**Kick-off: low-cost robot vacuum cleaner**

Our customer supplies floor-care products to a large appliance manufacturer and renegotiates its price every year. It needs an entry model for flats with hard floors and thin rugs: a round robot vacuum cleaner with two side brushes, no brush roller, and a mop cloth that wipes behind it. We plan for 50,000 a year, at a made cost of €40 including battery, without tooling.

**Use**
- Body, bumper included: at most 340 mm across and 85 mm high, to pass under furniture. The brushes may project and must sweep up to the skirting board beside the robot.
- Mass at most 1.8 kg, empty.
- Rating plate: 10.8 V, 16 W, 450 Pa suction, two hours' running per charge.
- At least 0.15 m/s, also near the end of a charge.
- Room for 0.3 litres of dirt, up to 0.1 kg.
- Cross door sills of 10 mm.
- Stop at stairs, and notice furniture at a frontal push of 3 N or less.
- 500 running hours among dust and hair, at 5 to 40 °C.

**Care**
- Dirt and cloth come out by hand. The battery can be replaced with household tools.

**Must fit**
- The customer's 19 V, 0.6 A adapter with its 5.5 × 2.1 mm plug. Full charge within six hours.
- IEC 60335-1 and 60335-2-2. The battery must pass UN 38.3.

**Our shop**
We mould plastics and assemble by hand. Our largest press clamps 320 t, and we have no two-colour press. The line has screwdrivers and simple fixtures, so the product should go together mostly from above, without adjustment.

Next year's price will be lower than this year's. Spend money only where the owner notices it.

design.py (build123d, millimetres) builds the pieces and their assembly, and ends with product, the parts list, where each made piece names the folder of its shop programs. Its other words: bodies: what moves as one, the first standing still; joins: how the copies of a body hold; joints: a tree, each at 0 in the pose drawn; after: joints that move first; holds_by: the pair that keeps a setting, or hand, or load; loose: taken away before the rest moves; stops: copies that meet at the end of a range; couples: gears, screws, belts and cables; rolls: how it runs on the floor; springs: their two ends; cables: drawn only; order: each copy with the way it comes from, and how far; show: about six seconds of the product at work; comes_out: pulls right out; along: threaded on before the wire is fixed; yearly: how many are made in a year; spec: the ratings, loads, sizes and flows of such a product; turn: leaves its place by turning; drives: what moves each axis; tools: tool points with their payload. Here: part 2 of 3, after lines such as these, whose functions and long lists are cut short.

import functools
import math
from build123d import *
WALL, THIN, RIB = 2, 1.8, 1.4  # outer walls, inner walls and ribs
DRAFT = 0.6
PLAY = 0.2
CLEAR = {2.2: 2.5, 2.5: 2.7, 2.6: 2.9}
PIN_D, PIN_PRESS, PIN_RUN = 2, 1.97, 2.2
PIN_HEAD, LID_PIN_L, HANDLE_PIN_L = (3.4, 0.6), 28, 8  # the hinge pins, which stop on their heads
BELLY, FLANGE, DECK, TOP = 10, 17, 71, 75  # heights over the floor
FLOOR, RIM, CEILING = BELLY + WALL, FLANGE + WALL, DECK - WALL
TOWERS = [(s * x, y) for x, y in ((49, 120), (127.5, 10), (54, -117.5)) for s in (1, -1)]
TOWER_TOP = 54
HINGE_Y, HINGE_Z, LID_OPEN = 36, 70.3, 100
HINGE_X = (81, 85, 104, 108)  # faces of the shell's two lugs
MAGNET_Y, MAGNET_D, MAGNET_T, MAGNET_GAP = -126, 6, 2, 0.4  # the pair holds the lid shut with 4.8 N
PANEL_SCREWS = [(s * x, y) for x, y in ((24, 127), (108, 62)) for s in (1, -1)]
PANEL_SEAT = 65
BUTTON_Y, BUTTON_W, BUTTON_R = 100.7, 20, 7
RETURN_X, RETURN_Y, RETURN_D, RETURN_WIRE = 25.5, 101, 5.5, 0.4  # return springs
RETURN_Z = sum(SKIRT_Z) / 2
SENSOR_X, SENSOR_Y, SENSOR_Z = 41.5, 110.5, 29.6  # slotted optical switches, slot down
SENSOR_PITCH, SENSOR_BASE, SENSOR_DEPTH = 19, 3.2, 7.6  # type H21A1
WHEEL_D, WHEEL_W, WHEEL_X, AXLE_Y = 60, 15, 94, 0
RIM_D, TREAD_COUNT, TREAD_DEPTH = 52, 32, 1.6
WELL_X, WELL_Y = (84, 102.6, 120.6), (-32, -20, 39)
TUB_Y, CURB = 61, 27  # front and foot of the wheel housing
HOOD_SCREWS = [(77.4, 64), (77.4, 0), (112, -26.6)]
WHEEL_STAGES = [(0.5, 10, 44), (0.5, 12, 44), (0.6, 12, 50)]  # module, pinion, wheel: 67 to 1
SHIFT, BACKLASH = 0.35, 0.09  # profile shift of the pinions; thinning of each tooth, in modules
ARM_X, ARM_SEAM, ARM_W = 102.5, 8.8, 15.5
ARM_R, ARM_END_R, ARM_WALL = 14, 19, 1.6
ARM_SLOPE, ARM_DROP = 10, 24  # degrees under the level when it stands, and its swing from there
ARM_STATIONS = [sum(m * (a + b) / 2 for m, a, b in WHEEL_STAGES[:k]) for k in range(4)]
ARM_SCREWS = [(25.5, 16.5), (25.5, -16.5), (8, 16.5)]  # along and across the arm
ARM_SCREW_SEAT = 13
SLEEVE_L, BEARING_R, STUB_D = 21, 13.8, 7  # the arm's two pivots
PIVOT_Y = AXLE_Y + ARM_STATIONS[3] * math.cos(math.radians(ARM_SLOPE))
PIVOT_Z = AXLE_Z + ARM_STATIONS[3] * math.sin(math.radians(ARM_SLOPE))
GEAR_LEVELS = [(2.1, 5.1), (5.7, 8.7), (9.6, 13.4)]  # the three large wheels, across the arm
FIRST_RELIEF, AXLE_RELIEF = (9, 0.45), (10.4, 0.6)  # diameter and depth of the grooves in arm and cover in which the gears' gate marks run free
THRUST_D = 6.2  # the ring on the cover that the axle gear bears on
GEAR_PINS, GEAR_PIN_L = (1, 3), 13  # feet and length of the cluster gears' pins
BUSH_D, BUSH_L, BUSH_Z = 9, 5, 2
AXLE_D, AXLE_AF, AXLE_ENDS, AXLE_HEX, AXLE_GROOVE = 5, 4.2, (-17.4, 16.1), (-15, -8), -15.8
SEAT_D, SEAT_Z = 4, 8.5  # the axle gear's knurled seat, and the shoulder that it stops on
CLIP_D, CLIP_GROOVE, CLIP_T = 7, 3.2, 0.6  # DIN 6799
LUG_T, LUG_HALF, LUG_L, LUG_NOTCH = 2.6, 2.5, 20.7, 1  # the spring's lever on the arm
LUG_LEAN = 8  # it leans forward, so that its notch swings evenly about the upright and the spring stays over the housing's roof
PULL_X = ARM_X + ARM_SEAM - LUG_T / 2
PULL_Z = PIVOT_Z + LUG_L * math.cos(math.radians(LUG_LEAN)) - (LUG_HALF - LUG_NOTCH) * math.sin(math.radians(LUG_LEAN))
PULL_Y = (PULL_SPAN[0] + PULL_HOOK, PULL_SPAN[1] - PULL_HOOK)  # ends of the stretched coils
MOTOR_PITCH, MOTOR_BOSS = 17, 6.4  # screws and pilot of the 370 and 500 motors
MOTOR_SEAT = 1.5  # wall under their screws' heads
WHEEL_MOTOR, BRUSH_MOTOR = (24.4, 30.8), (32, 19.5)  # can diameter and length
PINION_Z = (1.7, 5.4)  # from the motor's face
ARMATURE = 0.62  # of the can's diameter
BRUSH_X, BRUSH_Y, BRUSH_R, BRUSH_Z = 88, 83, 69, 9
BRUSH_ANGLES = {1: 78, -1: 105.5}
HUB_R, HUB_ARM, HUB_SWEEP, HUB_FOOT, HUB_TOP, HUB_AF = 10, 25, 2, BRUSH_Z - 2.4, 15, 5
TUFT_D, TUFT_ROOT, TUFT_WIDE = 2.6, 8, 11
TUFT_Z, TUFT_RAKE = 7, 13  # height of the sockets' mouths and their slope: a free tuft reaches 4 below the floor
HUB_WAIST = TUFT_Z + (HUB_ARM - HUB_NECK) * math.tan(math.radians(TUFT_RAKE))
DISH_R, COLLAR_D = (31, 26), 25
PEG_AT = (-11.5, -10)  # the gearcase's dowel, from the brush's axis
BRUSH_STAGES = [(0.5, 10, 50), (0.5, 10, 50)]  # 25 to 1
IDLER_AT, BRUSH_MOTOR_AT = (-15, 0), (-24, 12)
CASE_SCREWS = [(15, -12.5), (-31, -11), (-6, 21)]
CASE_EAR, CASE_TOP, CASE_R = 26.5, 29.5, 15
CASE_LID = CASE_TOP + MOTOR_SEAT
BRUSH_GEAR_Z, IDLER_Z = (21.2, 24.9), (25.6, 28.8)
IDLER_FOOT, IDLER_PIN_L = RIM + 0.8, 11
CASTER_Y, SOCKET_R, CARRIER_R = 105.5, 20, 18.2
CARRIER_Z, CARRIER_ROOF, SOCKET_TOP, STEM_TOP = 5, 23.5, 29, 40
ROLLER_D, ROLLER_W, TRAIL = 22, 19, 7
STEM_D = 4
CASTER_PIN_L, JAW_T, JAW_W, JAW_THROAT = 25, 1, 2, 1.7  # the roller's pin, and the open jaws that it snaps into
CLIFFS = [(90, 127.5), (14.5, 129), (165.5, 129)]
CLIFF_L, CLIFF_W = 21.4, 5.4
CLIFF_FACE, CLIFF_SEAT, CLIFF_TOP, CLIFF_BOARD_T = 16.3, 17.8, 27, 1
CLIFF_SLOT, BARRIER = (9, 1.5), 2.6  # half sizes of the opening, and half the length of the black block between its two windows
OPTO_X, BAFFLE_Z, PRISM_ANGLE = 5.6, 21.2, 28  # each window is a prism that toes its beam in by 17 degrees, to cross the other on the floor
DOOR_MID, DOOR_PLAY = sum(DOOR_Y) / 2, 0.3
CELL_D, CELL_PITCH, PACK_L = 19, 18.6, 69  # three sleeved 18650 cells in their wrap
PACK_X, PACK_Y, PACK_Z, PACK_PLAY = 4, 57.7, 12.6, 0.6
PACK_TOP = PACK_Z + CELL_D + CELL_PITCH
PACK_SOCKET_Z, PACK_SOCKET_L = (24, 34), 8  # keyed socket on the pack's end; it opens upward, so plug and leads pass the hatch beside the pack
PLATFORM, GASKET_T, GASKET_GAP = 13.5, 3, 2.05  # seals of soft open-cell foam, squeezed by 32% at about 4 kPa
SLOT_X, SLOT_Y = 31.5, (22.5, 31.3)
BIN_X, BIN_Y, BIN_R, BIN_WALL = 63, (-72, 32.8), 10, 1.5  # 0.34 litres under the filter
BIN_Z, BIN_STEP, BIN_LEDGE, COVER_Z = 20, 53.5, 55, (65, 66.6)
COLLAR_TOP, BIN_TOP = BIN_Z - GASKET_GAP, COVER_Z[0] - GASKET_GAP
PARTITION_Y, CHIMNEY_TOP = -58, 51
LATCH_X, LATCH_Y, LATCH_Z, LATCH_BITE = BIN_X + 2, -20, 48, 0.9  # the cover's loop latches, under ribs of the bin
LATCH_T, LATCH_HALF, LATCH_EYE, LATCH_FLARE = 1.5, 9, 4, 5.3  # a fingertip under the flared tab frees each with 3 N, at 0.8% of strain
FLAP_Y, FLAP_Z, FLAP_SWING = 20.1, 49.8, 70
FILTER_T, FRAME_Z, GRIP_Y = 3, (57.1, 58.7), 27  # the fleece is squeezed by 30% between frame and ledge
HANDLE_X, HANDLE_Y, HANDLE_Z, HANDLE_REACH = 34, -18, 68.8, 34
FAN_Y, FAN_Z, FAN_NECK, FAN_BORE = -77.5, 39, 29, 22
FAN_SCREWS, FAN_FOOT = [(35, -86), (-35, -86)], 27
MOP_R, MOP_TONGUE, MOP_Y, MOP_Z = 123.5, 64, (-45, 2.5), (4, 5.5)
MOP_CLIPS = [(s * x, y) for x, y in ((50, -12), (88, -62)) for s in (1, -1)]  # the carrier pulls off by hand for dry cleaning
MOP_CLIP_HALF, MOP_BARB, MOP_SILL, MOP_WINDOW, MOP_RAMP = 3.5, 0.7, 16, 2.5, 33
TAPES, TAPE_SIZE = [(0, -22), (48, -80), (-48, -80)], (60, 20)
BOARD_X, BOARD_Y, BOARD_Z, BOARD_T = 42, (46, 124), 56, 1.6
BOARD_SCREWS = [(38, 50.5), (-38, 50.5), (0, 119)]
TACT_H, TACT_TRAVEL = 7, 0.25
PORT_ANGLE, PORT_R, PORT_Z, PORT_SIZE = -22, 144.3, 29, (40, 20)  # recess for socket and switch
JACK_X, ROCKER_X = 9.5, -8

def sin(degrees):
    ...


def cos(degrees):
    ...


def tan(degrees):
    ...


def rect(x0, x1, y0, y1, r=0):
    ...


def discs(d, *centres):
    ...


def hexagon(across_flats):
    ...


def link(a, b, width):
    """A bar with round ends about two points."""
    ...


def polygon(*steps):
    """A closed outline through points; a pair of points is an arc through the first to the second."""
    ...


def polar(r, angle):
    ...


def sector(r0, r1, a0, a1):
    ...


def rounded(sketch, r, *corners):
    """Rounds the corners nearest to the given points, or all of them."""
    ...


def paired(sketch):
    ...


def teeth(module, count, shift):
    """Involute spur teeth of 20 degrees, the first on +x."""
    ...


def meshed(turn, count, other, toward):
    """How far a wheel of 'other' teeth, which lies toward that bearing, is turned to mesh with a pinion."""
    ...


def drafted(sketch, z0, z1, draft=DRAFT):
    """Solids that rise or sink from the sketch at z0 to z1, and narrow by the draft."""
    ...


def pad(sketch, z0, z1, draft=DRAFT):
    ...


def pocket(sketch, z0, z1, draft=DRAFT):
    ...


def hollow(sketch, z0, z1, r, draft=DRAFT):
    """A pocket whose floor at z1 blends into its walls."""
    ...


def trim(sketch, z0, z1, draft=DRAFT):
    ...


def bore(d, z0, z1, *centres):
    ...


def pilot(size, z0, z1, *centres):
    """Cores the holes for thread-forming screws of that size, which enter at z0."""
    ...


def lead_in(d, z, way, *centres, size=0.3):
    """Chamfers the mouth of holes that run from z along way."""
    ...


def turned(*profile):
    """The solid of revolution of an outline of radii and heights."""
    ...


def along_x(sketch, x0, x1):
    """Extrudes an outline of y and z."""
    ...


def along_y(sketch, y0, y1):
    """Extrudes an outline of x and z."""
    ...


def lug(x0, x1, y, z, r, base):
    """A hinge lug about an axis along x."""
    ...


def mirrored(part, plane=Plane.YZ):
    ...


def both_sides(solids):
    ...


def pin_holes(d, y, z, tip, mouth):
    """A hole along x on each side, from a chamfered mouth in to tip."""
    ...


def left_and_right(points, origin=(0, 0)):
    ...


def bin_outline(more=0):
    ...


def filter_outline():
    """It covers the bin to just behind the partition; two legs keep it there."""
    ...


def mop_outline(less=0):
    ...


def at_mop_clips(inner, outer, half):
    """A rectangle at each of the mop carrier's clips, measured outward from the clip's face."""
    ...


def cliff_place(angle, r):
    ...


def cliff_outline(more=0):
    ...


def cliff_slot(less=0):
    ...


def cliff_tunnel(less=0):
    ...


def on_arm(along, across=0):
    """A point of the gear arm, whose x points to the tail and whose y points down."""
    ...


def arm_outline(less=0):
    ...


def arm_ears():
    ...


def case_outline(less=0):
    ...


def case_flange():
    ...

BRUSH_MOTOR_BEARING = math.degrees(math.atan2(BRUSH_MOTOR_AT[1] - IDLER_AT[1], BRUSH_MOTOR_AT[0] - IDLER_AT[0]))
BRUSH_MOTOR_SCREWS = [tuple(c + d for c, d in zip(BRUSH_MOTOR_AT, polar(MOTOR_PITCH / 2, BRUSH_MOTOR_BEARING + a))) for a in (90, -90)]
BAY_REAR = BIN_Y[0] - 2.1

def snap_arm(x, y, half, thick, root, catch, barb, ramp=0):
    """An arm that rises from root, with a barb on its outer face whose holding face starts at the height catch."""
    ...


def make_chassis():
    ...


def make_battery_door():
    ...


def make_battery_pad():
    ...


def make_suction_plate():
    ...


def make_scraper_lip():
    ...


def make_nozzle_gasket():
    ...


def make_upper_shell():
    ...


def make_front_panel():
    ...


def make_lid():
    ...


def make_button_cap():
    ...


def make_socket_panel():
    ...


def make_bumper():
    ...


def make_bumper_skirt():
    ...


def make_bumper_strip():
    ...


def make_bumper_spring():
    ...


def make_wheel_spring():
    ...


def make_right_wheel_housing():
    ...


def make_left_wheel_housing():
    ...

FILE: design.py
@functools.cache
def make_right_gear_arm():
    first, second, axle = (on_arm(a) for a in ARM_STATIONS[1:])
    screws, motor_screws = [on_arm(*at) for at in ARM_SCREWS], [on_arm(0, s * MOTOR_PITCH / 2) for s in (1, -1)]
    bosses = (GEAR_LEVELS[0][0] + 1.3, GEAR_LEVELS[1][0] - 0.15)
    with BuildPart() as arm:
        pad(arm_outline() + arm_ears(), ARM_SEAM, 0, 0.8)
        lever = polygon((-LUG_HALF, -ARM_R + 1), (LUG_HALF, -ARM_R + 1), (LUG_HALF, 2 - LUG_L), (0.8, -LUG_L - 2.4), (-LUG_HALF, -LUG_L - 2.4))
        pad(Rot(0, 0, -LUG_LEAN) * (lever - discs(2 * LUG_NOTCH, (-LUG_HALF, -LUG_L))), ARM_SEAM - LUG_T, ARM_SEAM, 0)
        hollow(arm_outline(ARM_WALL), ARM_SEAM, THIN, 0.6)
        pad(discs(2 * ARM_R - 0.3), 0, -SLEEVE_L)  # motor sleeve and inner pivot
        pad(rect(-1.1, 1.1, ARM_R - 1.3, ARM_R + 1.7), ARM_SEAM, WELL_X[0] + 0.4 - ARM_X)  # thrust rib
        pocket(discs(WHEEL_MOTOR[0] + 0.1), 0, -SLEEVE_L, -DRAFT)
        pad(discs(4.4, first), THIN, bosses[0], 0)
        pocket(discs(FIRST_RELIEF[0], first) - discs(4.4, first), THIN, THIN - FIRST_RELIEF[1], 0)
        pad(discs(4.6, second), THIN, bosses[1])
        pad(discs(BUSH_D + 3.6, axle), THIN, BUSH_Z + BUSH_L)
        for at, foot, top in zip((first, second), GEAR_PINS, bosses):
            bore(PIN_PRESS, foot, ARM_SEAM, at)
            lead_in(PIN_PRESS, top, -1, at)
        bore(BUSH_D - 0.08, BUSH_Z, BUSH_Z + 2.9, axle)
        pocket(discs(BUSH_D - 0.08, axle), BUSH_Z + 2.9, ARM_SEAM, -6)  # leads the bush in
        bore(AXLE_D + 0.6, 0, BUSH_Z, axle)
        bore(MOTOR_BOSS + 0.1, 0, THIN, (0, 0))
        bore(CLEAR[2.5], 0, THIN, *motor_screws)
        bore(5.4, MOTOR_SEAT, THIN, *motor_screws)
        pilot(2.2, ARM_SEAM, 1.5, *screws)
    return arm.part


def make_left_gear_arm():
    return mirrored(make_right_gear_arm(), Plane.XZ)


@functools.cache
def make_right_arm_cover():
    first, second, axle = (on_arm(a) for a in ARM_STATIONS[1:])
    inside = ARM_W - ARM_WALL
    with BuildPart() as cover:
        pad(arm_outline(), ARM_SEAM, ARM_W)
        chamfer(cover.edges().group_by(Axis.Z)[-1], 0.8)
        pad(arm_ears(), ARM_SEAM, ARM_SCREW_SEAT)
        hollow(arm_outline(ARM_WALL), ARM_SEAM, inside, 0.5)
        pad(Pos(*axle) * sector(ARM_END_R - ARM_WALL - 1.2, ARM_END_R - ARM_WALL + 0.1, -100, 120), ARM_SEAM, inside)
        pad(Pos(*axle) * sector(ARM_END_R - ARM_WALL - 1.2, ARM_END_R - ARM_WALL - 0.15, -100, 120), ARM_SEAM, ARM_SEAM - 1, 0)  # dust lip
        pad(discs(5, first), inside, GEAR_LEVELS[1][1] + 0.6)
        pad(discs(5.5, first), ARM_W, ARM_W + 0.8, 20)
        pad(discs(6, second), ARM_W, ARM_W + 1.8, 20)
        pad(discs(8, axle), ARM_W, ARM_W + 2, 10)
        pad(discs(STUB_D + 3.4), ARM_W, WELL_X[2] - 0.4 - ARM_X, 2)
        pad(discs(STUB_D), WELL_X[2] - 0.4 - ARM_X, WELL_X[2] + THIN - ARM_X)  # outer pivot
        pocket(discs(STUB_D - 3), inside, ARM_W + 3)
        for at, foot in zip((first, second), GEAR_PINS):
            pocket(discs(PIN_D + 0.03, at), foot + GEAR_PIN_L + PLAY, ARM_SEAM, -DRAFT)
        lead_in(PIN_D + 0.15, GEAR_LEVELS[1][1] + 0.6, 1, first)
        lead_in(PIN_D + 0.05, inside, 1, second)
        bore(SEAT_D + PLAY, inside, AXLE_ENDS[1] + 0.4, axle)
        lead_in(SEAT_D + PLAY, inside, 1, axle)
        pocket(discs(AXLE_RELIEF[0], axle) - discs(THRUST_D, axle), inside, inside + AXLE_RELIEF[1], 0)
        pocket(discs(CLEAR[2.2], *[on_arm(*at) for at in ARM_SCREWS]), ARM_SEAM, ARM_W, -DRAFT)
    return cover.part


def make_left_arm_cover():
    return mirrored(make_right_arm_cover(), Plane.XZ)


def cluster(wheel, levels, pinion, reach):
    """A wheel and the next stage's pinion in one moulding, to run on a pin."""
    with BuildPart() as gear:
        pad(teeth(wheel[0], wheel[2], -SHIFT), *levels, 0)
        near = min(levels, key=lambda z: abs(z - reach))
        pad(teeth(pinion[0], pinion[1], SHIFT), near, reach, 0)
        pocket(discs(wheel[0] * (wheel[2] - 8)) - discs(pinion[0] * pinion[1] + 3.5), near, near + math.copysign(1, near - reach), 0)
        low, high = min(*levels, reach), max(*levels, reach)
        bore(PIN_RUN, low, high)
        lead_in(PIN_RUN, low, 1)
        lead_in(PIN_RUN, high, -1)
    return gear.part


def make_first_gear():
    with BuildPart() as gear:
        add(cluster(WHEEL_STAGES[0], GEAR_LEVELS[0], WHEEL_STAGES[1], GEAR_LEVELS[1][1] + 0.45))
        bore(4.9, GEAR_LEVELS[0][0], GEAR_LEVELS[0][0] + 1.45)
        lead_in(PIN_RUN, GEAR_LEVELS[0][0] + 1.45, 1)
    return gear.part


def make_second_gear():
    return cluster(WHEEL_STAGES[1], GEAR_LEVELS[1], WHEEL_STAGES[2], ARM_W - ARM_WALL - 0.15)


def make_axle_gear():
    module, _, count = WHEEL_STAGES[2]
    low, high = GEAR_LEVELS[2]
    with BuildPart() as gear:
        pad(teeth(module, count, -SHIFT), low, high, 0)
        pocket(discs(module * (count - 8)) - discs(9.6), low, low + 1.6, 0)
        pad(discs(9.6), low + 1.6, BUSH_Z + BUSH_L + 0.15)
        pad(discs(9.6), high, ARM_W - ARM_WALL - 0.15, 0)
        bore(SEAT_D - 0.09, BUSH_Z, ARM_W)  # pressed on the axle's knurl, up to its shoulder
        bore(AXLE_D + 0.1, BUSH_Z, SEAT_Z)
        lead_in(AXLE_D + 0.1, BUSH_Z + BUSH_L + 0.15, 1)
    return gear.part


def make_wheel_axle():
    low, high = AXLE_ENDS
    r, seat, tip = AXLE_D / 2, SEAT_D / 2, AXLE_AF / 2 - 0.1
    with BuildPart() as axle:
        add(turned((0, AXLE_HEX[1]), (r, AXLE_HEX[1]), (r, SEAT_Z), (seat, SEAT_Z), (seat, high - 0.4), (seat - 0.4, high), (0, high)))
        pad(hexagon(AXLE_AF), *AXLE_HEX, 0)
        add(turned((0, low), (tip - 0.3, low), (tip, low + 0.3), (tip, AXLE_HEX[0]), (0, AXLE_HEX[0])))
        pocket(discs(AXLE_D) - discs(CLIP_GROOVE), AXLE_GROOVE - CLIP_T - 0.05, AXLE_GROOVE, 0)
    return axle.part


@functools.cache
def make_wheel_hub():
    mid = WHEEL_X - ARM_X
    low, high = mid - WHEEL_W / 2 + 0.3, mid + WHEEL_W / 2 - 0.3
    with BuildPart() as hub:
        pad(discs(RIM_D), high, low)
        hollow(discs(RIM_D - 2 * THIN), high, low + THIN, 0.8)
        pad(discs(9), low + THIN, high - 1)
        spokes = [Rot(0, 0, 60 * k) * rect(4, RIM_D / 2 - 1.4, -RIB / 2, RIB / 2) for k in range(6)]
        pad(spokes[0] + spokes[1:], low + THIN, mid + 3)
        pad(discs(18) - discs(12) - rect(-10, 0, -CLIP_D / 2 - 0.5, CLIP_D / 2 + 0.5), low, low - 1.3, 10)  # guards the clip, which slides in by the gap
        pocket(hexagon(AXLE_AF + 0.12), AXLE_HEX[1], low, -DRAFT)
        pocket(discs(AXLE_D + 0.12), AXLE_HEX[1], high, -DRAFT)
        lead_in(AXLE_D + 0.25, high - 1, -1, size=0.5)
    return hub.part


def make_tyre():
    mid, r = WHEEL_X - ARM_X, WHEEL_D / 2
    with BuildPart() as tyre:
        side = lambda s: [(r, mid + s * 1.1), (r - 0.15, mid + s * (WHEEL_W / 2 - 0.7)), (r - 0.8, mid + s * WHEEL_W / 2), (RIM_D / 2 - 0.3, mid + s * WHEEL_W / 2)]
        add(turned(*side(1), *side(-1)[::-1]))
        pocket(discs(RIM_D), mid + WHEEL_W / 2 - 0.3, mid - WHEEL_W / 2 + 0.3)
        for s in (1, -1):  # two staggered rows of grooves
            grooves = [Rot(0, 0, (k + s / 4) * 360 / TREAD_COUNT) * rect(r - TREAD_DEPTH, r + 1, -1.3, 1.3) for k in range(TREAD_COUNT)]
            pocket(grooves[0] + grooves[1:], mid + s * 1.1, mid + s * WHEEL_W, -1)
    return tyre.part


# Side brushes

@functools.cache
def make_right_brush_case():
    with BuildPart() as case:
        pad(case_outline(), CASE_TOP, RIM, 1)
        pad(case_flange(), CASE_TOP, CASE_EAR, 1)
        hollow(case_outline(ARM_WALL), CASE_TOP, RIM + ARM_WALL, 0.5, 1)
        add(turned((COLLAR_D / 2, RIM), (COLLAR_D / 2 - 0.1, HUB_TOP - 0.6), (COLLAR_D / 2 - 0.5, HUB_TOP - 1), (COLLAR_D / 2 - 1.3, HUB_TOP - 1), (COLLAR_D / 2 - 1.5, RIM)))
        pad(discs(10.6), RIM, HUB_TOP + 1, 0)  # the brush shaft's bearing
        pad(discs(2.2, PEG_AT), RIM + 1, FLANGE, 0)
        pad(discs(10.6) + discs(4.2, IDLER_AT), RIM + ARM_WALL, BRUSH_GEAR_Z[0] - 0.1, 0)
        pocket(discs(7.2), HUB_TOP + 1, CASE_TOP, -DRAFT)
        bore(PIN_PRESS, IDLER_FOOT, CASE_TOP, IDLER_AT)
        lead_in(PIN_PRESS, BRUSH_GEAR_Z[0] - 0.1, -1, IDLER_AT)
        bore(CLEAR[2.2], CASE_EAR, CASE_TOP, *CASE_SCREWS)
    return case.part


def make_left_brush_case():
    return mirrored(make_right_brush_case())


@functools.cache
def make_right_brush_cover():
    with BuildPart() as cover:
        pad(case_flange(), CASE_TOP, CASE_LID, 0)
        pad(sector(CASE_R - ARM_WALL - 1.2, CASE_R - ARM_WALL - 0.15, -60, 60), CASE_TOP, CASE_TOP - 1.2, 0)  # locating lip
        pad(discs(4.2, IDLER_AT), CASE_TOP, IDLER_Z[1] + 0.15, 0)
        pad(discs(3.6), CASE_TOP, BRUSH_GEAR_Z[1] + 0.55)  # holds the output gear down
        pad(discs(2.8), BRUSH_GEAR_Z[1] + 0.55, BRUSH_GEAR_Z[1] - 2.4, 0)  # and steadies it
        bore(PIN_D + 0.05, IDLER_Z[1], CASE_LID, IDLER_AT)
        lead_in(PIN_D + 0.05, IDLER_Z[1] + 0.15, 1, IDLER_AT)
        bore(MOTOR_BOSS + 0.1, CASE_TOP, CASE_LID, BRUSH_MOTOR_AT)
        bore(CLEAR[2.5], CASE_TOP, CASE_LID, *BRUSH_MOTOR_SCREWS)
        bore(CLEAR[2.2], CASE_TOP, CASE_LID, *CASE_SCREWS)
    return cover.part


def make_left_brush_cover():
    return mirrored(make_right_brush_cover())


def make_brush_idler():
    return cluster(BRUSH_STAGES[0], IDLER_Z, BRUSH_STAGES[1], BRUSH_GEAR_Z[0])


def make_brush_gear():
    module, _, count = BRUSH_STAGES[1]
    low, high = BRUSH_GEAR_Z
    with BuildPart() as gear:
        pad(teeth(module, count, -SHIFT), low, high, 0)
        pocket(discs(module * (count - 8)) - discs(8), high, high - 1.6, 0)
        pad(discs(4.2), high, high + 0.4, 0)
        pad(discs(7.1), low, HUB_TOP)
        pad(hexagon(HUB_AF), HUB_TOP, BRUSH_Z + 1.5)
        bore(3, high + 0.4, HUB_TOP + 3)
        pilot(2.2, BRUSH_Z, HUB_TOP + 3)
    return gear.part


def tuft_places(side):
    """The mouths of a hub's three sockets; x points out along each, down toward the floor."""
    return [Rot(0, 0, 120 * k) * Pos(HUB_ARM, -side * HUB_SWEEP, TUFT_Z) * Rot(0, TUFT_RAKE, 0) for k in range(3)]


@functools.cache
def make_right_brush_hub():
    low, reach = HUB_FOOT, HUB_ARM - 6
    arm = polygon((0, 2.9), ((-reach / 2, 2.8), (-reach, 3.5)), (-reach, -3.7), ((-reach / 2, -3.8), (0, -2.9)))
    with BuildPart() as hub:
        add(turned((0, low), (4.6, low), (5, low + 0.4), (8.2, low + 0.4), ((HUB_R - 0.55, low + 2.1), (HUB_R, HUB_WAIST)), (HUB_R - 0.1, HUB_TOP), (0, HUB_TOP)))
        add([at * s for at in tuft_places(1) for way in (1, -1) for s in drafted(arm, 0, 2 * way, TUFT_RAKE + 1)])
        pocket(discs(2 * HUB_R - 3.2) - discs(9), HUB_TOP, BRUSH_Z + 1)
        for k in range(3):  # a notch beside each arm
            pocket(Rot(0, 0, 120 * k) * rect(5, HUB_R + 1, -HUB_SWEEP - 5.6, -HUB_SWEEP - 3.9), low, HUB_TOP, -DRAFT)
        pocket(hexagon(HUB_AF + 0.06), HUB_TOP, BRUSH_Z + 1.5)  # takes the torque; the screw, tight in its nylon, only holds the hub up
        bore(5.4, low, BRUSH_Z)
        bore(CLEAR[2.2], BRUSH_Z, HUB_TOP)
        add([at * s for at in tuft_places(1) for s in along_x(discs(TUFT_D), -TUFT_ROOT, 1)], mode=Mode.SUBTRACT)
    return hub.part


def make_left_brush_hub():
    return mirrored(make_right_brush_hub(), Plane.XZ)


def make_tuft(pressed=True):
    """Straight nylon filaments, fused at the root, that fan out. As fitted they are pressed: the floor bends their tips up by 4."""
    length = (BRUSH_R - HUB_ARM - 1) / cos(TUFT_RAKE)
    lift = ((length + 1.3) * sin(TUFT_RAKE) - TUFT_Z) / cos(TUFT_RAKE) + 1

    def layer(z0, z1):
        end, middle = length + 0.3, length / 2 - 0.15
        if not pressed:
            return rect(-0.6, end, z0, z1)
        return polygon((-0.6, z0), ((middle, z0 + lift / 4), (end, z0 + lift)), (end, z1 + lift), ((middle, z1 + lift / 4), (-0.6, z1)))

    def fan(count, wide):
        ends = [wide * ((k + 0.5) / count - 0.5) for k in range(count)]
        points = [(-0.3, -1.1)]
        for k, y in enumerate(ends):
            points += [(length - k % 2, y - 0.33), (length - k % 2, y + 0.33)]
            if k + 1 < count:
                points += [(length * (0.55 + 0.07 * (k % 3)), (y + ends[k + 1]) / 2 * 0.67)]
        return polygon(*points, (-0.3, 1.1))

    with BuildPart() as tuft:
        add(along_x(discs(TUFT_D), -TUFT_ROOT, 1.6))
        for count, wide, z0, z1 in ((9, TUFT_WIDE + 0.6, -0.35, 0.35), (6, TUFT_WIDE - 3, 0.3, 1), (6, TUFT_WIDE - 3, -1, -0.3)):  # three layers of strands
            add(Pos(1, 0, 0) * (drafted(fan(count, wide), -2, lift + 2, 0)[0] & along_y(layer(z0, z1), -TUFT_WIDE, TUFT_WIDE)[0]))
    return tuft.part


def make_felt_washer():
    with BuildPart() as washer:
        pad(discs(19) - discs(7.4), 0, 1, 0)
    return washer.part

# Caster

def make_caster_carrier():
    top, half, axle = CARRIER_ROOF + THIN, ROLLER_W / 2 + 0.4, ROLLER_D / 2
    bowl = lambda t: turned((0, CARRIER_Z + t), (8, CARRIER_Z + t), ((8 + (10 - t) * sin(45), CARRIER_Z + 10 - (10 - t) * cos(45)), (CARRIER_R - 0.2 - t, CARRIER_Z + 10)), (CARRIER_R - t, top), (0, top))
    back, jaw, roof = TRAIL - ROLLER_D / 2 - 1, PIN_D / 2 + JAW_T, axle + 2.5
    roller_room = lambda t: polygon((half + t, 30), (-half - t, 30), (-half - t, back + 2.8 - t), ((0, back - t), (half + t, back + 2.8 - t)))
    notch = lambda t: rect(-CASTER_PIN_L / 2 - 0.4 - 3 * t, CASTER_PIN_L / 2 + 0.4 + 3 * t, TRAIL - jaw - 1.1 - t, TRAIL + 4.5 + t)
    with BuildPart() as room:
        add(bowl(1.6))
        pocket(roller_room(1.6), CARRIER_Z, top)
        pocket(notch(1.4), CARRIER_Z, roof + 1.5)
    with BuildPart() as jaws:  # the robot's weight seats the pin; a pull on the roller takes both out, to clear hair
        pad(paired(rect(half, half + JAW_W, TRAIL - jaw, TRAIL + jaw)), roof, axle - 2)
        throat = lambda s: [(TRAIL + s * JAW_THROAT / 2, axle), (TRAIL + s * JAW_THROAT / 2, axle - 1), (TRAIL + s * (JAW_THROAT / 2 + 0.5), axle - 2)]
        add(along_x(discs(PIN_D, (TRAIL, axle)) + polygon(*throat(1), *throat(-1)[::-1]), -CARRIER_R, CARRIER_R), mode=Mode.SUBTRACT)
    with BuildPart() as carrier:
        add(bowl(0))
        add(room.part, mode=Mode.SUBTRACT)
        pad(discs(8), top, SOCKET_TOP)
        pocket(roller_room(0), CARRIER_Z, CARRIER_ROOF)
        pocket(notch(0), CARRIER_Z, roof)
        add(jaws.part)
        bore(STEM_D - 0.09, CARRIER_ROOF, SOCKET_TOP)  # pressed on the stem's knurl
        lead_in(STEM_D - 0.09, CARRIER_ROOF, 1)
    return carrier.part


def make_caster_roller():
    half, r = ROLLER_W / 2, ROLLER_D / 2
    with BuildPart() as roller:
        add(turned((0, -half), (r - 2.6, -half), ((r, 0), (r - 2.6, half)), (0, half)))
        for s in (1, -1):
            pocket(discs(ROLLER_D - 7.4) - discs(5.2), s * half, s * 1)
            pocket(discs(PIN_RUN - 0.08), 0, s * half, -DRAFT)
            lead_in(PIN_RUN + 0.1, s * half, -s)
    return roller.part


def stem_profile():
    r, top = STEM_D / 2, STEM_TOP + 2.2
    return [(0, CARRIER_ROOF - 1.3), (r + 0.9, CARRIER_ROOF - 1.3), (r + 1.2, CARRIER_ROOF - 1), (r + 1.2, CARRIER_ROOF), (r, CARRIER_ROOF), (r, top - 0.4), (r - 0.4, top), (0, top)]


def make_caster_stem():
    with BuildPart() as stem:
        add(turned(*stem_profile()))
        pocket(discs(STEM_D + 1) - discs(CLIP_GROOVE), STEM_TOP + 0.2, STEM_TOP + 0.25 + CLIP_T, 0)
    return stem.part


# Bin

def bin_outlet():
    return along_y(discs(FAN_BORE, (0, FAN_Z)), BIN_Y[0] - 2, BIN_Y[0] + 3)


def latch_face(z):
    """The inner face of the cover's latches, which lean outward by the draft."""
    return LATCH_X + (COVER_Z[0] - z) * tan(DRAFT)


def make_bin():
    floor = BIN_Z + BIN_WALL
    cheek = SLOT_X + THIN
    with BuildPart() as room:
        pad(bin_outline(-BIN_WALL), BIN_Z, BIN_LEDGE, -DRAFT)
        pocket(rect(-100, 100, -100, 100), BIN_Z, floor, 0)
        pocket(rect(-100, 100, PARTITION_Y - 2, PARTITION_Y), floor, BIN_LEDGE)  # behind it the clean air sinks to the outlet
        pocket(paired(rect(SLOT_X, cheek, FLAP_Y - 6, 40)), floor, CHIMNEY_TOP)  # inlet chimney
        pocket(rect(-cheek + 1, cheek - 1, FLAP_Y + 0.5, SLOT_Y[0]), floor, FLAP_Z - 12)
        pad(bin_outline(PLAY), BIN_LEDGE, BIN_TOP, -DRAFT)
    with BuildPart() as box:
        pad(bin_outline(), BIN_Z, BIN_STEP, -DRAFT)
        pad(bin_outline(1.7), BIN_STEP, BIN_TOP, -DRAFT)
        for y in (LATCH_Y - 2 * RIB, LATCH_Y, LATCH_Y + 2 * RIB):  # the cover's latches catch under these ribs
            pad(paired(rect(BIN_X - 0.5, latch_face(LATCH_Z) + LATCH_BITE, y - 0.55, y + 0.55)), LATCH_Z, BIN_TOP, -DRAFT)
        add(room.part, mode=Mode.SUBTRACT)
        pocket(rect(-SLOT_X, SLOT_X, *SLOT_Y), BIN_Z, floor, 0)
        pocket(rect(-cheek - 1, cheek + 1, FLAP_Y - 1.1, FLAP_Y + 1.1), FLAP_Z - 1.1, CHIMNEY_TOP, 0)  # the flap's bearings
        add(bin_outlet(), mode=Mode.SUBTRACT)
    return box.part


def make_inlet_cap():
    rib = FLAP_Y - 5
    with BuildPart() as cap:
        pad(rect(-SLOT_X - THIN, SLOT_X + THIN, rib - 1.2, SLOT_Y[1] + 0.25), CHIMNEY_TOP, CHIMNEY_TOP + 1.5, 2)
        stop = FLAP_Z - (5 * cos(FLAP_SWING) - 0.5) / sin(FLAP_SWING)
        pad(rect(-SLOT_X - 0.2, SLOT_X + 0.2, rib - 1.2, rib), CHIMNEY_TOP, stop, 1)  # stops the flap
        pad(paired(rect(SLOT_X - 1, SLOT_X + 0.2, SLOT_Y[0] + 1, SLOT_Y[1] - 1)), CHIMNEY_TOP, CHIMNEY_TOP - 1.5, 0)
    return cap.part


def make_inlet_flap():
    """Drawn flat, its hinge on the x axis."""
    with BuildPart() as flap:
        pad(rect(-SLOT_X + 0.2, SLOT_X - 0.2, -13.5, 0), -0.5, 0.5, 0)
        add(along_x(discs(2), -SLOT_X - THIN, SLOT_X + THIN))
    return flap.part


def make_filter_frame():
    """The grid lies downstream of the fleece, so that the air presses them together."""
    low, high = FRAME_Z
    with BuildPart() as frame:
        pad(filter_outline(), low, high + 2.5)
        pocket(bin_outline(-1.2), high, high + 2.5, -DRAFT)
        with BuildSketch(Plane.XY.offset(low)):
            with Locations((0, GRIP_Y - 41)):
                with GridLocations(23, 26, 5, 3):
                    RectangleRounded(21, 24, 1.5)
        extrude(amount=high - low, mode=Mode.SUBTRACT)
        pad(rect(-12, 12, GRIP_Y - 0.7, GRIP_Y + 0.7), high, COVER_Z[0] - 1)
    return frame.part


def make_filter():
    with BuildPart() as fleece:
        pad(filter_outline(), 0, FILTER_T, 0)
    return fleece.part


def handle_holes(d, mouth):
    return pin_holes(d, HANDLE_Y, HANDLE_Z, HANDLE_X - 5, mouth)


def latch_line():
    """Root, knee and toe of a latch's inner face, in x and z."""
    knee = LATCH_Z - 3
    return (LATCH_X, COVER_Z[0]), (latch_face(knee), knee), (latch_face(knee) + LATCH_FLARE, knee - LATCH_FLARE)


def make_bin_cover():
    low, high = COVER_Z
    with BuildPart() as spigot:  # stiffens the cover, and presses the filter onto the ledge
        pad(bin_outline(-1.4), low, FRAME_Z[1])
        pocket(bin_outline(-2.8), low, FRAME_Z[1], -DRAFT)
    with BuildPart() as latch:  # two legs from the cover's edge, a bar under the bin's ribs, and the tab
        root, knee, toe = latch_line()
        tip, back = toe[0] + LATCH_T + 0.4, LATCH_X + LATCH_T
        add(along_y(polygon((BIN_X, low), root, knee, toe, (tip, toe[1]), (tip, toe[1] + 0.4), (knee[0] + LATCH_T, knee[1] + 0.8), (back, high - 0.8), (back - 0.8, high), (BIN_X, high)), LATCH_Y - 20, LATCH_Y + 20))
        trim(rect(0, tip + 1, LATCH_Y - LATCH_HALF, LATCH_Y + LATCH_HALF), toe[1], high)
        pocket(rect(LATCH_X, tip, LATCH_Y - LATCH_EYE, LATCH_Y + LATCH_EYE), LATCH_Z - 0.05, TOP, -DRAFT)
    with BuildPart() as cover:
        pad(bin_outline(1.8), low, high, 0)
        add(spigot.part)
        for x in (-28, 0, 28):  # press the filter onto the partition
            pad(rect(x - 0.7, x + 0.7, PARTITION_Y - 3, PARTITION_Y + 3), low, FRAME_Z[1])
        add(both_sides(latch.solids()))
        add([lug(s * (HANDLE_X + PLAY), s * (HANDLE_X + 4), HANDLE_Y, HANDLE_Z, 2.4, high) for s in (1, -1)])
        pad(discs(4, *[(0, HANDLE_Y + s * (HANDLE_REACH - 3)) for s in (1, -1)]), high, HANDLE_Z - 2, 0)  # the handle lies on these
        add(handle_holes(PIN_PRESS, HANDLE_X + 4), mode=Mode.SUBTRACT)
    return cover.part


def make_bin_handle():
    bail = lambda t: rounded(rect(-HANDLE_X + t, HANDLE_X - t, HANDLE_Y - t, HANDLE_Y + HANDLE_REACH - 1.7 * t), 10 - t, (50, 50), (-50, 50))
    with BuildPart() as handle:
        for s in (1, -1):
            pad(bail(0) - bail(4), HANDLE_Z, HANDLE_Z + 2 * s, 0)
        add(both_sides(along_x(discs(4, (HANDLE_Y, HANDLE_Z)), HANDLE_X - 4, HANDLE_X)))
        add(handle_holes(PIN_RUN - 0.1, HANDLE_X), mode=Mode.SUBTRACT)
    return handle.part


def make_cover_seal():
    with BuildPart() as seal:
        pad(bin_outline(1.8) - bin_outline(-1.3), 0, GASKET_T, 0)
    return seal.part


def make_outlet_gasket():
    with BuildPart() as gasket:
        pad(discs(FAN_NECK - 0.4) - discs(FAN_BORE), 0, GASKET_T, 0)
    return gasket.part


# Mop

def make_mop_carrier():
    low, floor = MOP_Z[1], MOP_Z[1] + THIN
    with BuildPart() as carrier:
        pad(mop_outline(6), low, BELLY, -MOP_RAMP)  # its sloping rim rides over the edges of rugs
        pocket(mop_outline(6.9), floor, BELLY, -MOP_RAMP)
        pad(rect(-100, 100, -56, -56 + RIB) + paired(rect(24, 24 + RIB, -113, -5)), floor, BELLY, 0)
        pocket(rect(-15, 15, -MOP_R, 10 - MOP_R), floor, BELLY, 0)  # finger notch
        pocket(at_mop_clips(0, MOP_WINDOW, MOP_CLIP_HALF), low, floor, 0)  # windows under the barbs
        add([snap_arm(x, y, MOP_CLIP_HALF, 1.2, floor, MOP_SILL, MOP_BARB, MOP_BARB) for x, y in MOP_CLIPS])
    return carrier.part


def make_hook_tape():
    with BuildPart() as tape:
        pad(rect(-TAPE_SIZE[0] / 2, TAPE_SIZE[0] / 2, -TAPE_SIZE[1] / 2, TAPE_SIZE[1] / 2, 3), 0, MOP_Z[1] - MOP_Z[0], 0)
    return tape.part


def make_mop_backing():
    with BuildPart() as backing:
        pad(mop_outline(), 0, WALL, 0)
    return backing.part


def make_mop_pile():
    """Chenille microfibre, as the floor presses it: staggered rows of loops on a ribbed, knitted ground."""
    field, rows = mop_outline(6).face(), [-3.8 - 3.9 * row for row in range(30)]
    loops = [(x, y, (row * 7 + k * 5) % 9 * 3 - 12) for row, y in enumerate(rows) for k in range(-13, 14) if field.is_inside((x := 8.6 * (k + row % 2 / 2), y, 0))]
    loop = drafted(polygon((-3.3, 0), (-2.4, -1.2), (2.4, -1.2), (3.3, 0), (2.4, 1.2), (-2.4, 1.2)), 1.4, 0, 15)[0]
    ribs = [rect(-MOP_R, MOP_R, y - 1.95, y + 1.95) for y in rows[1::2]]
    with BuildPart() as pile:
        pad(mop_outline(2), 1.4, WALL, 0)
        pad((ribs[0] + ribs[1:]) & mop_outline(2), 1.4, 1.2, 0)
        add([Pos(x, y, 0) * Rot(0, 0, turn) * loop for x, y, turn in loops], clean=False)
    return pile.part


# Electrics

def make_main_board():
    with BuildPart() as board:
        pad(rect(-BOARD_X, BOARD_X, *BOARD_Y, 2), 0, BOARD_T, 0)
        bore(2.7, 0, BOARD_T, *BOARD_SCREWS)
    return board.part


def make_cliff_board():
    with BuildPart() as board:
        pad(cliff_outline(), 0, CLIFF_BOARD_T, 0)
    return board.part


def make_cliff_holder():
    """Black, with a tunnel each for lamp and sensor; its block parts the two windows right down to their face."""
    with BuildPart() as holder:
        pad(cliff_outline(), CLIFF_SEAT, CLIFF_TOP, -DRAFT)
        pad(cliff_slot(PLAY / 2) & rect(-BARRIER, BARRIER, -CLIFF_W, CLIFF_W), CLIFF_SEAT, CLIFF_FACE, 0)
        pocket(paired(cliff_tunnel()), CLIFF_SEAT, BAFFLE_Z)
        pocket(paired(cliff_tunnel()), CLIFF_TOP, BAFFLE_Z + 1)
        pocket(paired(rect(OPTO_X - 2, OPTO_X + 2, -1.2, 1.2)), BAFFLE_Z, BAFFLE_Z + 1, 0)
        pocket(rect(1 - BARRIER, BARRIER - 1, 1.1 - CLIFF_W / 2, CLIFF_W / 2 - 1.1), CLIFF_TOP, CLIFF_SEAT + 1)  # room for the lead's joints
    return holder.part


def make_cliff_window():
    near, far = OPTO_X - 2.2, OPTO_X + 2.2
    low = BAFFLE_Z - (far - near) * tan(PRISM_ANGLE)
    with BuildPart() as window:
        pad(cliff_tunnel(0.05), CLIFF_SEAT, BAFFLE_Z)
        add(along_y(polygon((near, BAFFLE_Z), (far, low), (CLIFF_L, low), (CLIFF_L, BAFFLE_Z)), -CLIFF_W, CLIFF_W), mode=Mode.SUBTRACT)
        pad(cliff_slot(PLAY) & cliff_tunnel(0.05), CLIFF_SEAT, CLIFF_FACE, 0)
    return window.part


# Bought parts

def make_battery():
    cells = [(0, CELL_D / 2), (0, CELL_D / 2 + CELL_PITCH), (CELL_PITCH * cos(30), (CELL_D + CELL_PITCH) / 2)]
    with BuildPart() as pack:
        add(along_x(discs(CELL_D, *cells) + polygon(*cells) + link(cells[0], cells[1], CELL_D - 3) + link(cells[0], cells[2], CELL_D - 3) + link(cells[1], cells[2], CELL_D), -PACK_L / 2, PACK_L / 2))
        y = DOOR_MID - PACK_Y
        pad(rect(-PACK_L / 2 - PACK_SOCKET_L, -PACK_L / 2, y - 6, y + 6), *[z - PACK_Z for z in PACK_SOCKET_Z], 0)  # three-way socket, JST VH
    return pack.part


def make_motor(d, length):
    with BuildPart() as motor:
        pad(discs(d), 0, 2.5 - length, 0)
        fillet(motor.edges().group_by(Axis.Z)[-1], 0.8)
        pad(discs(d - 0.8), 2.5 - length, -length, 0)
        pad(discs(MOTOR_BOSS), 0, 1.2, 0)
        bore(2.5, 0, -3.5, (0, MOTOR_PITCH / 2), (0, -MOTOR_PITCH / 2))
        bore(2.04, 2, -length)
        bore(d * ARMATURE + 0.8, -4.2, 2.5 - length)  # between the magnets
    return motor.part


def make_wheel_motor():
    d, length = WHEEL_MOTOR
    with BuildPart() as motor:
        add(make_motor(d, length))
        pad((discs(d - 1) + rect(-d / 2 - 2.5, 0, -7, 7)) - discs(4), -length, -length - 1.4, 0)  # encoder board
        pad(rect(-d / 2 - 2.5, -d / 2 + 3.5, -6, 6), -length - 1.4, -length - 6, 0)  # its five-way socket
        pad(rect(-2, 2, 6, 7.5), -length - 1.4, -length - 4.4, 0)  # Hall sensor
    return motor.part


def make_brush_motor():
    d, length = BRUSH_MOTOR
    with BuildPart() as motor:
        add(make_motor(d, length))
        pad(discs(6), -length, -length - 1.2, 0)
        pad(rect(-1.2, 1.2, 9.8, 10.2) + rect(-1.2, 1.2, -10.2, -9.8), -length, -length - 3, 0)  # terminals
    return motor.part


def knurl(z0, z1):
    """Rolls a straight knurl on a shaft of 2 mm."""
    pocket(discs(2 * PIN_D), z0, z1, 0)
    pad(polygon(*[polar(PIN_D / 2 + (0.03 if k % 2 else -0.07), 11.25 * k) for k in range(32)]), z0, z1, 0)


def make_rotor(d, length, magnet):
    slots = [Rot(0, 0, 120 * k) * rect(d * ARMATURE / 4, d, -0.8, 0.8) for k in range(3)]
    with BuildPart() as rotor:
        pad(discs(PIN_D), PINION_Z[1], -length - 2 if magnet else 1 - length, 0)  # the press stops on the shaft's end, flush with the pinion
        chamfer(rotor.edges().group_by(Axis.Z)[-1], 0.3)
        knurl(PINION_Z[0] + 0.4, PINION_Z[1] - 0.4)
        pad(discs(d * ARMATURE) - slots, -4.6, 7.5 - length, 0)  # three wound poles
        pad(discs(4.5), 7.5 - length, 2.9 - length, 0)  # commutator
        if magnet:
            pad(discs(10), -length - 2, -length - 4.5, 0)
    return rotor.part


def make_pinion():
    with BuildPart() as pinion:
        pad(teeth(*WHEEL_STAGES[0][:2], SHIFT), *PINION_Z, 0)
        bore(PIN_PRESS, *PINION_Z)
        lead_in(PIN_PRESS, PINION_Z[0], 1)
    return pinion.part


def make_blower():
    """Inlet along +z, y up; the air leaves at the top, toward +x."""
    deep = 15
    volute = lambda t: discs(55 - 2 * t, (-1.5, 1.5)) + rect(-1.5, 30 + t, 15 + t, 29 - t)
    with BuildPart() as blower:
        pad(volute(0), 0, -deep, 0)
        pad(discs(FAN_NECK), 0, BAY_REAR - 0.2 - FAN_Y, 0)
        pad(discs(30), -deep, -deep - 11, 3)  # motor and driver
        foot = FAN_FOOT - FAN_Z
        add(along_y(link(*[(x, y - FAN_Y) for x, y in FAN_SCREWS], 8), foot, foot + WALL))
        pocket(volute(1.3), -1.3, 1.3 - deep, 0)
        bore(FAN_BORE, 5, -2)
        bore(3.1, 0, -deep - 9)
        pad(paired(rect(3.2, 4.2, -12, 12)), 0, 2.5, 0)  # finger guard
        add(along_y(discs(CLEAR[2.6], *[(x, y - FAN_Y) for x, y in FAN_SCREWS]), foot, foot + WALL), mode=Mode.SUBTRACT)
    return blower.part


def make_impeller():
    with BuildPart() as impeller:
        pad(discs(47), -13.2, -12.2, 0)
        blade = polygon(polar(11, 0), (polar(17, 24), polar(23.4, 42)), polar(23.4, 45), (polar(17, 28), polar(11, 6)))
        blades = [Rot(0, 0, 40 * k) * blade for k in range(9)]
        pad(blades[0] + blades[1:], -12.2, -3, 0)
        pad(discs(47) - discs(FAN_BORE), -3, -2, 0)
        pad(discs(10), -12.2, -7, 20)
        pad(discs(3), -13.2, -23.5, 0)
    return impeller.part


def make_bumper_sensor():
    with BuildPart() as sensor:
        pad(rect(-12.4, 12.4, -3.15, 3.15, 3), 0, SENSOR_BASE, 0)
        pad(paired(rect(1.6, 5.9, -3.15, 3.15)), 0, -SENSOR_DEPTH, 0)
        bore(3.3, 0, SENSOR_BASE, (-SENSOR_PITCH / 2, 0), (SENSOR_PITCH / 2, 0))
        pad(paired(rect(3.5, 4, 1, 1.5) + rect(3.5, 4, -1.5, -1)), SENSOR_BASE, SENSOR_BASE + 4, 0)  # leads
    return sensor.part


def make_tact_body():
    with BuildPart() as body:
        pad(rect(-3, 3, -3, 3), 0, 3.5, 0)
        pad(rect(-4.5, 4.5, 1.9, 2.6) + rect(-4.5, 4.5, -2.6, -1.9), 0, 0.3, 0)
        bore(3.7, 2.7 - TACT_TRAVEL, 3.5)
    return body.part


def make_tact_button():
    with BuildPart() as button:
        pad(discs(3.5), 2.7, TACT_H, 0)
    return button.part


def make_rocker_housing():
    with BuildPart() as housing:
        pad(rect(-7.5, 7.5, -5.25, 5.25, 1), 0, 1.5, 0)
        pad(rect(-6.6, 6.6, -4.1, 4.1), 0, -10.5, 0)
        add(along_y(paired(polygon((6.55, -1.5), (7.3, -2.4), (6.55, -6.8))), -1.9, 1.9))
        pocket(rect(-5.6, 5.6, -3.4, 3.4), -4, 1.5, 0)
        add(along_y(discs(1.3, (0, 0.75)), -3.85, 3.85), mode=Mode.SUBTRACT)
        pad(rect(-0.4, 0.4, -1.4, 1.4) + rect(4.6, 5.4, -1.4, 1.4), -10.5, -16.5, 0)
    return housing.part


def make_rocker():
    with BuildPart() as rocker:
        profile = discs(10.9) & polygon((0, 1.05), (5.45, 2.1), (5.45, -2), (-5.45, -2), (-5.45, 2.1))
        add(along_y(Pos(0, 0.75) * Rot(0, 0, 11) * profile, -3.25, 3.25))
        add(along_y(discs(1.2, (0, 0.75)), -3.8, 3.8))
    return rocker.part


def make_jack():
    with BuildPart() as jack:
        pad(discs(12) & rect(-7, 7, -5.5, 5.5), 0, -14, 0)
        pad(discs(13.8), 0, 2, 0)
        pocket(discs(6.3) - discs(2), 2, -8, 0)
        for y in (-4, 0, 4):
            pad(rect(-1.1, 1.1, y - 0.2, y + 0.2), -14, -18.5, 0)
    return jack.part


def make_jack_nut():
    with BuildPart() as nut:
        pad(hexagon(14) - discs(12), -THIN, -THIN - 4.3, 0)
    return nut.part


def make_screw(d, length, head, high, point):
    with BuildPart() as screw:
        tip = [(0.1 * d, -length), (d / 2, 0.8 * d - length)] if point else [(0.38 * d, -length), (d / 2, 0.12 * d - length)]
        add(turned((0, -length), *tip, (d / 2, 0), (head / 2, 0), (head / 2, 0.5 * high), (0.65 * d, high), (0, high)))
        pocket(rect(-d / 2, d / 2, -0.13 * d, 0.13 * d) + rect(-0.13 * d, 0.13 * d, -d / 2, d / 2), high, 0.35 * high, 0)
    return screw.part


def make_tapping_screw(d, length):
    return make_screw(d, length, 1.9 * d, 0.83 * d, True)


def make_pin(length, grip=0, head=False):
    """Its nose is tapered; the straight knurl at its tail, of the length grip, bites into the plastic."""
    r = PIN_D / 2
    tail = [(r, length), (PIN_HEAD[0] / 2, length), (PIN_HEAD[0] / 2, length + PIN_HEAD[1]), (0, length + PIN_HEAD[1])] if head else [(r, length - 0.2), (r - 0.2, length), (0, length)]
    with BuildPart() as pin:
        add(turned((0, 0), (r - 0.3, 0), (r, 0.6 if head else 0.3), *tail))
        if grip:
            knurl(length - 0.3 - grip, length - 0.3)
    return pin.part


def make_magnet():
    with BuildPart() as magnet:
        pad(discs(MAGNET_D), 0, MAGNET_T, 0)
        chamfer(magnet.edges().filter_by(GeomType.CIRCLE), 0.15)
    return magnet.part


def make_clip():
    with BuildPart() as clip:
        pad(discs(CLIP_D) - discs(CLIP_GROOVE) - polygon((0, -1.3), (4, -1.7), (4, 1.7), (0, 1.3)), 0, CLIP_T, 0)
    return clip.part


def make_bush():
    with BuildPart() as bush:
        pad(discs(BUSH_D) - discs(AXLE_D + 0.04), 0, BUSH_L, 0)
        chamfer(bush.edges().filter_by(GeomType.CIRCLE), 0.3)
    return bush.part


# Places

SIDES = (1, -1)
HERE = Location()
PORT = Location(Plane((*polar(PORT_R, PORT_ANGLE), PORT_Z), x_dir=(*polar(1, PORT_ANGLE + 90), 0), z_dir=(*polar(1, PORT_ANGLE), 0)))
FAN = Location(Plane((0, FAN_Y, FAN_Z), x_dir=(-1, 0, 0), z_dir=(0, 1, 0)))
TACT = Pos(0, BUTTON_Y, BOARD_Z + BOARD_T)


def from_above(at, z):
    return Pos(*at, z)


def from_below(at, z):
    return Location((*at, z), (180, 0, 0))


def arm_place(side, along=0, across=0, z=0, turn=0):
    x, y = on_arm(along, across)
    return Location(Plane((side * ARM_X, PIVOT_Y, PIVOT_Z), x_dir=(0, -1, 0), z_dir=(side, 0, 0))) * Pos(x, side * y, z) * Rot(0, 0, turn)


def arm_gear(side, stage):
    """The place of the motor's pinion (0), the two cluster gears and the axle (3), each turned into mesh."""
    turn = 0
    for _, pinion, wheel in WHEEL_STAGES[:stage]:
        turn = meshed(turn, pinion, wheel, side * ARM_SLOPE)
    return arm_place(side, ARM_STATIONS[stage], turn=turn)


def case_place(side, at=(0, 0), z=0, turn=0):
    return Pos(side * (BRUSH_X + at[0]), BRUSH_Y + at[1], z) * Rot(0, 0, turn)


def brush_gear(side, stage):
    """The place of the brush (0), the idler and the motor's pinion (2), each turned into mesh."""
    facing = lambda bearing: bearing if side > 0 else 180 - bearing
    brush = BRUSH_ANGLES[side]
    idler = meshed(brush, BRUSH_STAGES[1][2], BRUSH_STAGES[1][1], facing(180))
    pinion = meshed(idler, BRUSH_STAGES[0][2], BRUSH_STAGES[0][1], facing(BRUSH_MOTOR_BEARING))
    return [case_place(side, turn=brush), case_place(side, IDLER_AT, turn=idler), case_place(side, BRUSH_MOTOR_AT, CASE_LID, pinion) * Rot(180, 0, 0)][stage]


def brush_motor_place(side):
    return case_place(side, BRUSH_MOTOR_AT, CASE_LID, side * BRUSH_MOTOR_BEARING) * Rot(180, 0, 0)


def pin_along_x(x, y, z, side):
    return Location((side * x, y, z), (0, 90 * side, 0))


def spot(place, *point):
    """A point of a placed piece, in the product's frame."""
    return [round(v, 3) for v in (place * Pos(*point)).position]


if __name__ == "__main__":
    long_screw, mid_screw, short_screw = make_tapping_screw(2.6, 8), make_tapping_screw(2.2, 9.5), make_tapping_screw(2.2, 6.5)
    sensor_screw, motor_screw, washer_screw = make_tapping_screw(2.9, 9.5), make_screw(2.5, 4, 5, 2.1, False), make_screw(2.2, 6.5, 7, 1.6, True)
    idler_pin, gear_pin, lid_pin, handle_pin = make_pin(IDLER_PIN_L, 1), make_pin(GEAR_PIN_L, 2.1), make_pin(LID_PIN_L, 3.5, True), make_pin(HANDLE_PIN_L, 3.5, True)
    clip, bush, pinion, magnet = make_clip(), make_bush(), make_pinion(), make_magnet()
    wheel_motor, wheel_rotor = make_wheel_motor(), make_rotor(*WHEEL_MOTOR, True)
    brush_motor, brush_rotor = make_brush_motor(), make_rotor(*BRUSH_MOTOR, False)
    first_gear, second_gear, axle_gear, axle = make_first_gear(), make_second_gear(), make_axle_gear(), make_wheel_axle()
    wheel_hub, tyre, wheel_spring, bumper_spring = make_wheel_hub(), make_tyre(), make_wheel_spring(), make_bumper_spring()
    idler, output_gear, tuft, felt = make_brush_idler(), make_brush_gear(), make_tuft(), make_felt_washer()
    cliff_holder, cliff_window, cliff_board = make_cliff_holder(), make_cliff_window(), make_cliff_board()
    bumper_sensor, tape = make_bumper_sensor(), make_hook_tape()
    caster = Pos(0, CASTER_Y, 0)
    assembly = Compound(children=[
        HERE * make_chassis(),  # Chassis-1
        HERE * make_upper_shell(),  # Upper shell-1
        HERE * make_front_panel(),  # Front panel-1
        HERE * make_lid(),  # Lid-1
        *[Pos(0, MAGNET_Y, z) * magnet for z in (DECK, DECK - MAGNET_GAP - MAGNET_T)],  # Magnet
        HERE * make_button_cap(),  # Button cap-1
        HERE * make_bumper(),  # Bumper-1
        HERE * make_bumper_skirt(),  # Bumper skirt-1
        HERE * make_bumper_strip(),  # Bumper strip-1
        *[Location((s * RETURN_X, RETURN_Y, RETURN_Z), (-90, 0, 0)) * bumper_spring for s in SIDES],  # Bumper spring
        *[Pos(s * SENSOR_X, SENSOR_Y, SENSOR_Z) * bumper_sensor for s in SIDES],  # Bumper sensor
        HERE * make_right_wheel_housing(),  # Right wheel housing-1
        HERE * make_left_wheel_housing(),  # Left wheel housing-1
        arm_place(1) * make_right_gear_arm(),  # Right gear arm-1
        arm_place(-1) * make_left_gear_arm(),  # Left gear arm-1
        arm_place(1) * make_right_arm_cover(),  # Right arm cover-1
        arm_place(-1) * make_left_arm_cover(),  # Left arm cover-1
        *[arm_place(s, turn=s * ARM_SLOPE) * wheel_motor for s in SIDES],  # Wheel motor
        *[arm_gear(s, 0) * wheel_rotor for s in SIDES],  # Wheel motor rotor
        *[arm_gear(s, 0) * pinion for s in SIDES],  # Motor pinion
        *[arm_gear(s, 1) * first_gear for s in SIDES],  # First gear
        *[arm_gear(s, 2) * second_gear for s in SIDES],  # Second gear
        *[arm_gear(s, 3) * axle_gear for s in SIDES],  # Axle gear
        *[arm_gear(s, 3) * axle for s in SIDES],  # Wheel axle
        *[arm_gear(s, 3) * wheel_hub for s in SIDES],  # Wheel hub
        *[arm_gear(s, 3) * tyre for s in SIDES],  # Tyre
        *[arm_place(s, ARM_STATIONS[3], z=BUSH_Z) * bush for s in SIDES],  # Axle bush
        *[Location((s * PULL_X, PULL_Y[0], PULL_Z), (-90, 0, 0)) * wheel_spring for s in SIDES],  # Wheel spring
        case_place(1) * make_right_brush_case(),  # Right brush gearcase-1
        case_place(-1) * make_left_brush_case(),  # Left brush gearcase-1
        case_place(1) * make_right_brush_cover(),  # Right gearcase cover-1
        case_place(-1) * make_left_brush_cover(),  # Left gearcase cover-1
        *[brush_motor_place(s) * brush_motor for s in SIDES],  # Brush motor
        *[brush_gear(s, 2) * brush_rotor for s in SIDES],  # Brush motor rotor
        *[brush_gear(s, 2) * pinion for s in SIDES],  # Motor pinion
        *[brush_gear(s, 1) * idler for s in SIDES],  # Brush idler gear
        *[brush_gear(s, 0) * output_gear for s in SIDES],  # Brush output gear
        brush_gear(1, 0) * make_right_brush_hub(),  # Right brush hub-1
        brush_gear(-1, 0) * make_left_brush_hub(),  # Left brush hub-1
        *[brush_gear(s, 0) * at * tuft for s in SIDES for at in tuft_places(s)],  # Bristle tuft
        *[case_place(s, z=HUB_TOP) * felt for s in SIDES],  # Felt washer
        caster * make_caster_carrier(),  # Caster carrier-1
        caster * make_caster_stem(),  # Caster stem-1
        pin_along_x(0, CASTER_Y + TRAIL, ROLLER_D / 2, 1) * make_caster_roller(),  # Caster roller-1
        pin_along_x(-CASTER_PIN_L / 2, CASTER_Y + TRAIL, ROLLER_D / 2, 1) * make_pin(CASTER_PIN_L),  # Caster pin-1
        *[cliff_place(*c) * cliff_holder for c in CLIFFS],  # Cliff holder
        *[cliff_place(*c) * Rot(0, 0, turn) * cliff_window for c in CLIFFS for turn in (0, 180)],  # Cliff window
        *[cliff_place(*c) * Location((0, 0, CLIFF_TOP + CLIFF_BOARD_T), (180, 0, 0)) * cliff_board for c in CLIFFS],  # Cliff board
        Pos(0, 0, BOARD_Z) * make_main_board(),  # Main board-1
        TACT * make_tact_body(),  # Start switch-1
        TACT * make_tact_button(),  # Start switch plunger-1
        Pos(PACK_X, PACK_Y, PACK_Z) * make_battery(),  # Battery pack-1
        Pos(0, 0, PACK_TOP + GASKET_GAP - GASKET_T) * make_battery_pad(),  # Battery pad-1
        HERE * make_battery_door(),  # Battery door-1
        PORT * make_socket_panel(),  # Socket panel-1
        PORT * Pos(ROCKER_X, 0, 0) * make_rocker_housing(),  # Power switch-1
        PORT * Pos(ROCKER_X, 0, 0) * make_rocker(),  # Power switch rocker-1
        PORT * Pos(JACK_X, 0, 0) * make_jack(),  # Charging socket-1
        PORT * Pos(JACK_X, 0, 0) * make_jack_nut(),  # Charging socket nut-1
        HERE * make_suction_plate(),  # Suction plate-1
        HERE * make_scraper_lip(),  # Scraper lip-1
        Pos(0, 0, COLLAR_TOP) * make_nozzle_gasket(),  # Nozzle gasket-1
        HERE * make_bin(),  # Dust bin-1
        HERE * make_inlet_cap(),  # Inlet cap-1
        Location((0, FLAP_Y, FLAP_Z), (90, 0, 0)) * make_inlet_flap(),  # Inlet flap-1
        HERE * make_filter_frame(),  # Filter frame-1
        Pos(0, 0, FRAME_Z[0] - FILTER_T) * make_filter(),  # Filter-1
        HERE * make_bin_cover(),  # Bin cover-1
        Pos(0, 0, COVER_Z[0] - GASKET_T) * make_cover_seal(),  # Cover seal-1
        HERE * make_bin_handle(),  # Bin handle-1
        Location((0, BIN_Y[0] - (FAN_Z - BIN_Z) * tan(DRAFT), FAN_Z), (90 + DRAFT, 0, 0)) * make_outlet_gasket(),  # Outlet gasket-1
        FAN * make_blower(),  # Blower-1
        FAN * make_impeller(),  # Blower impeller-1
        HERE * make_mop_carrier(),  # Mop carrier-1

        *[Pos(*at, MOP_Z[0]) * tape for at in TAPES],  # Hook tape
        Pos(0, 0, MOP_Z[0] - WALL) * make_mop_backing(),  # Mop backing-1
        HERE * make_mop_pile(),  # Mop pile-1
        *[arm_place(s, a, z=foot + GEAR_PIN_L) * Rot(180, 0, 0) * gear_pin for s in SIDES for a, foot in zip(ARM_STATIONS[1:], GEAR_PINS)],  # Gear pin
        *[pin_along_x(HINGE_X[3] - LID_PIN_L, HINGE_Y, HINGE_Z, s) * lid_pin for s in SIDES],  # Lid pin
        *[case_place(s, IDLER_AT, IDLER_FOOT + IDLER_PIN_L) * Rot(180, 0, 0) * idler_pin for s in SIDES],  # Idler pin
        *[pin_along_x(HANDLE_X + 4 - HANDLE_PIN_L, HANDLE_Y, HANDLE_Z, s) * handle_pin for s in SIDES],  # Handle pin
        *[arm_gear(s, 3) * Pos(0, 0, AXLE_GROOVE - CLIP_T) * clip for s in SIDES],  # E-clip
        caster * Pos(0, 0, STEM_TOP + 0.2) * clip,  # E-clip-3
        *[arm_place(s, 0, t * MOTOR_PITCH / 2, MOTOR_SEAT) * motor_screw for s in SIDES for t in SIDES],  # Motor screw
        *[case_place(s, at, CASE_TOP) * Rot(180, 0, 0) * motor_screw for s in SIDES for at in BRUSH_MOTOR_SCREWS],  # Motor screw
        *[from_above(at, CURB + WALL) * long_screw for at in left_and_right(HOOD_SCREWS) + FAN_SCREWS],  # Screw 2.6x8
        *[from_below(at, TOWER_TOP - WALL) * long_screw for at in TOWERS],  # Screw 2.6x8
        *[arm_place(s, *at, ARM_SCREW_SEAT) * mid_screw for s in SIDES for at in ARM_SCREWS],  # Screw 2.2x9.5
        *[case_place(s, at, CASE_LID) * mid_screw for s in SIDES for at in CASE_SCREWS],  # Screw 2.2x9.5
        *[from_above(at, BOARD_Z + BOARD_T) * short_screw for at in BOARD_SCREWS],  # Screw 2.2x6.5
        *[from_below(at, PANEL_SEAT) * short_screw for at in PANEL_SCREWS],  # Screw 2.2x6.5
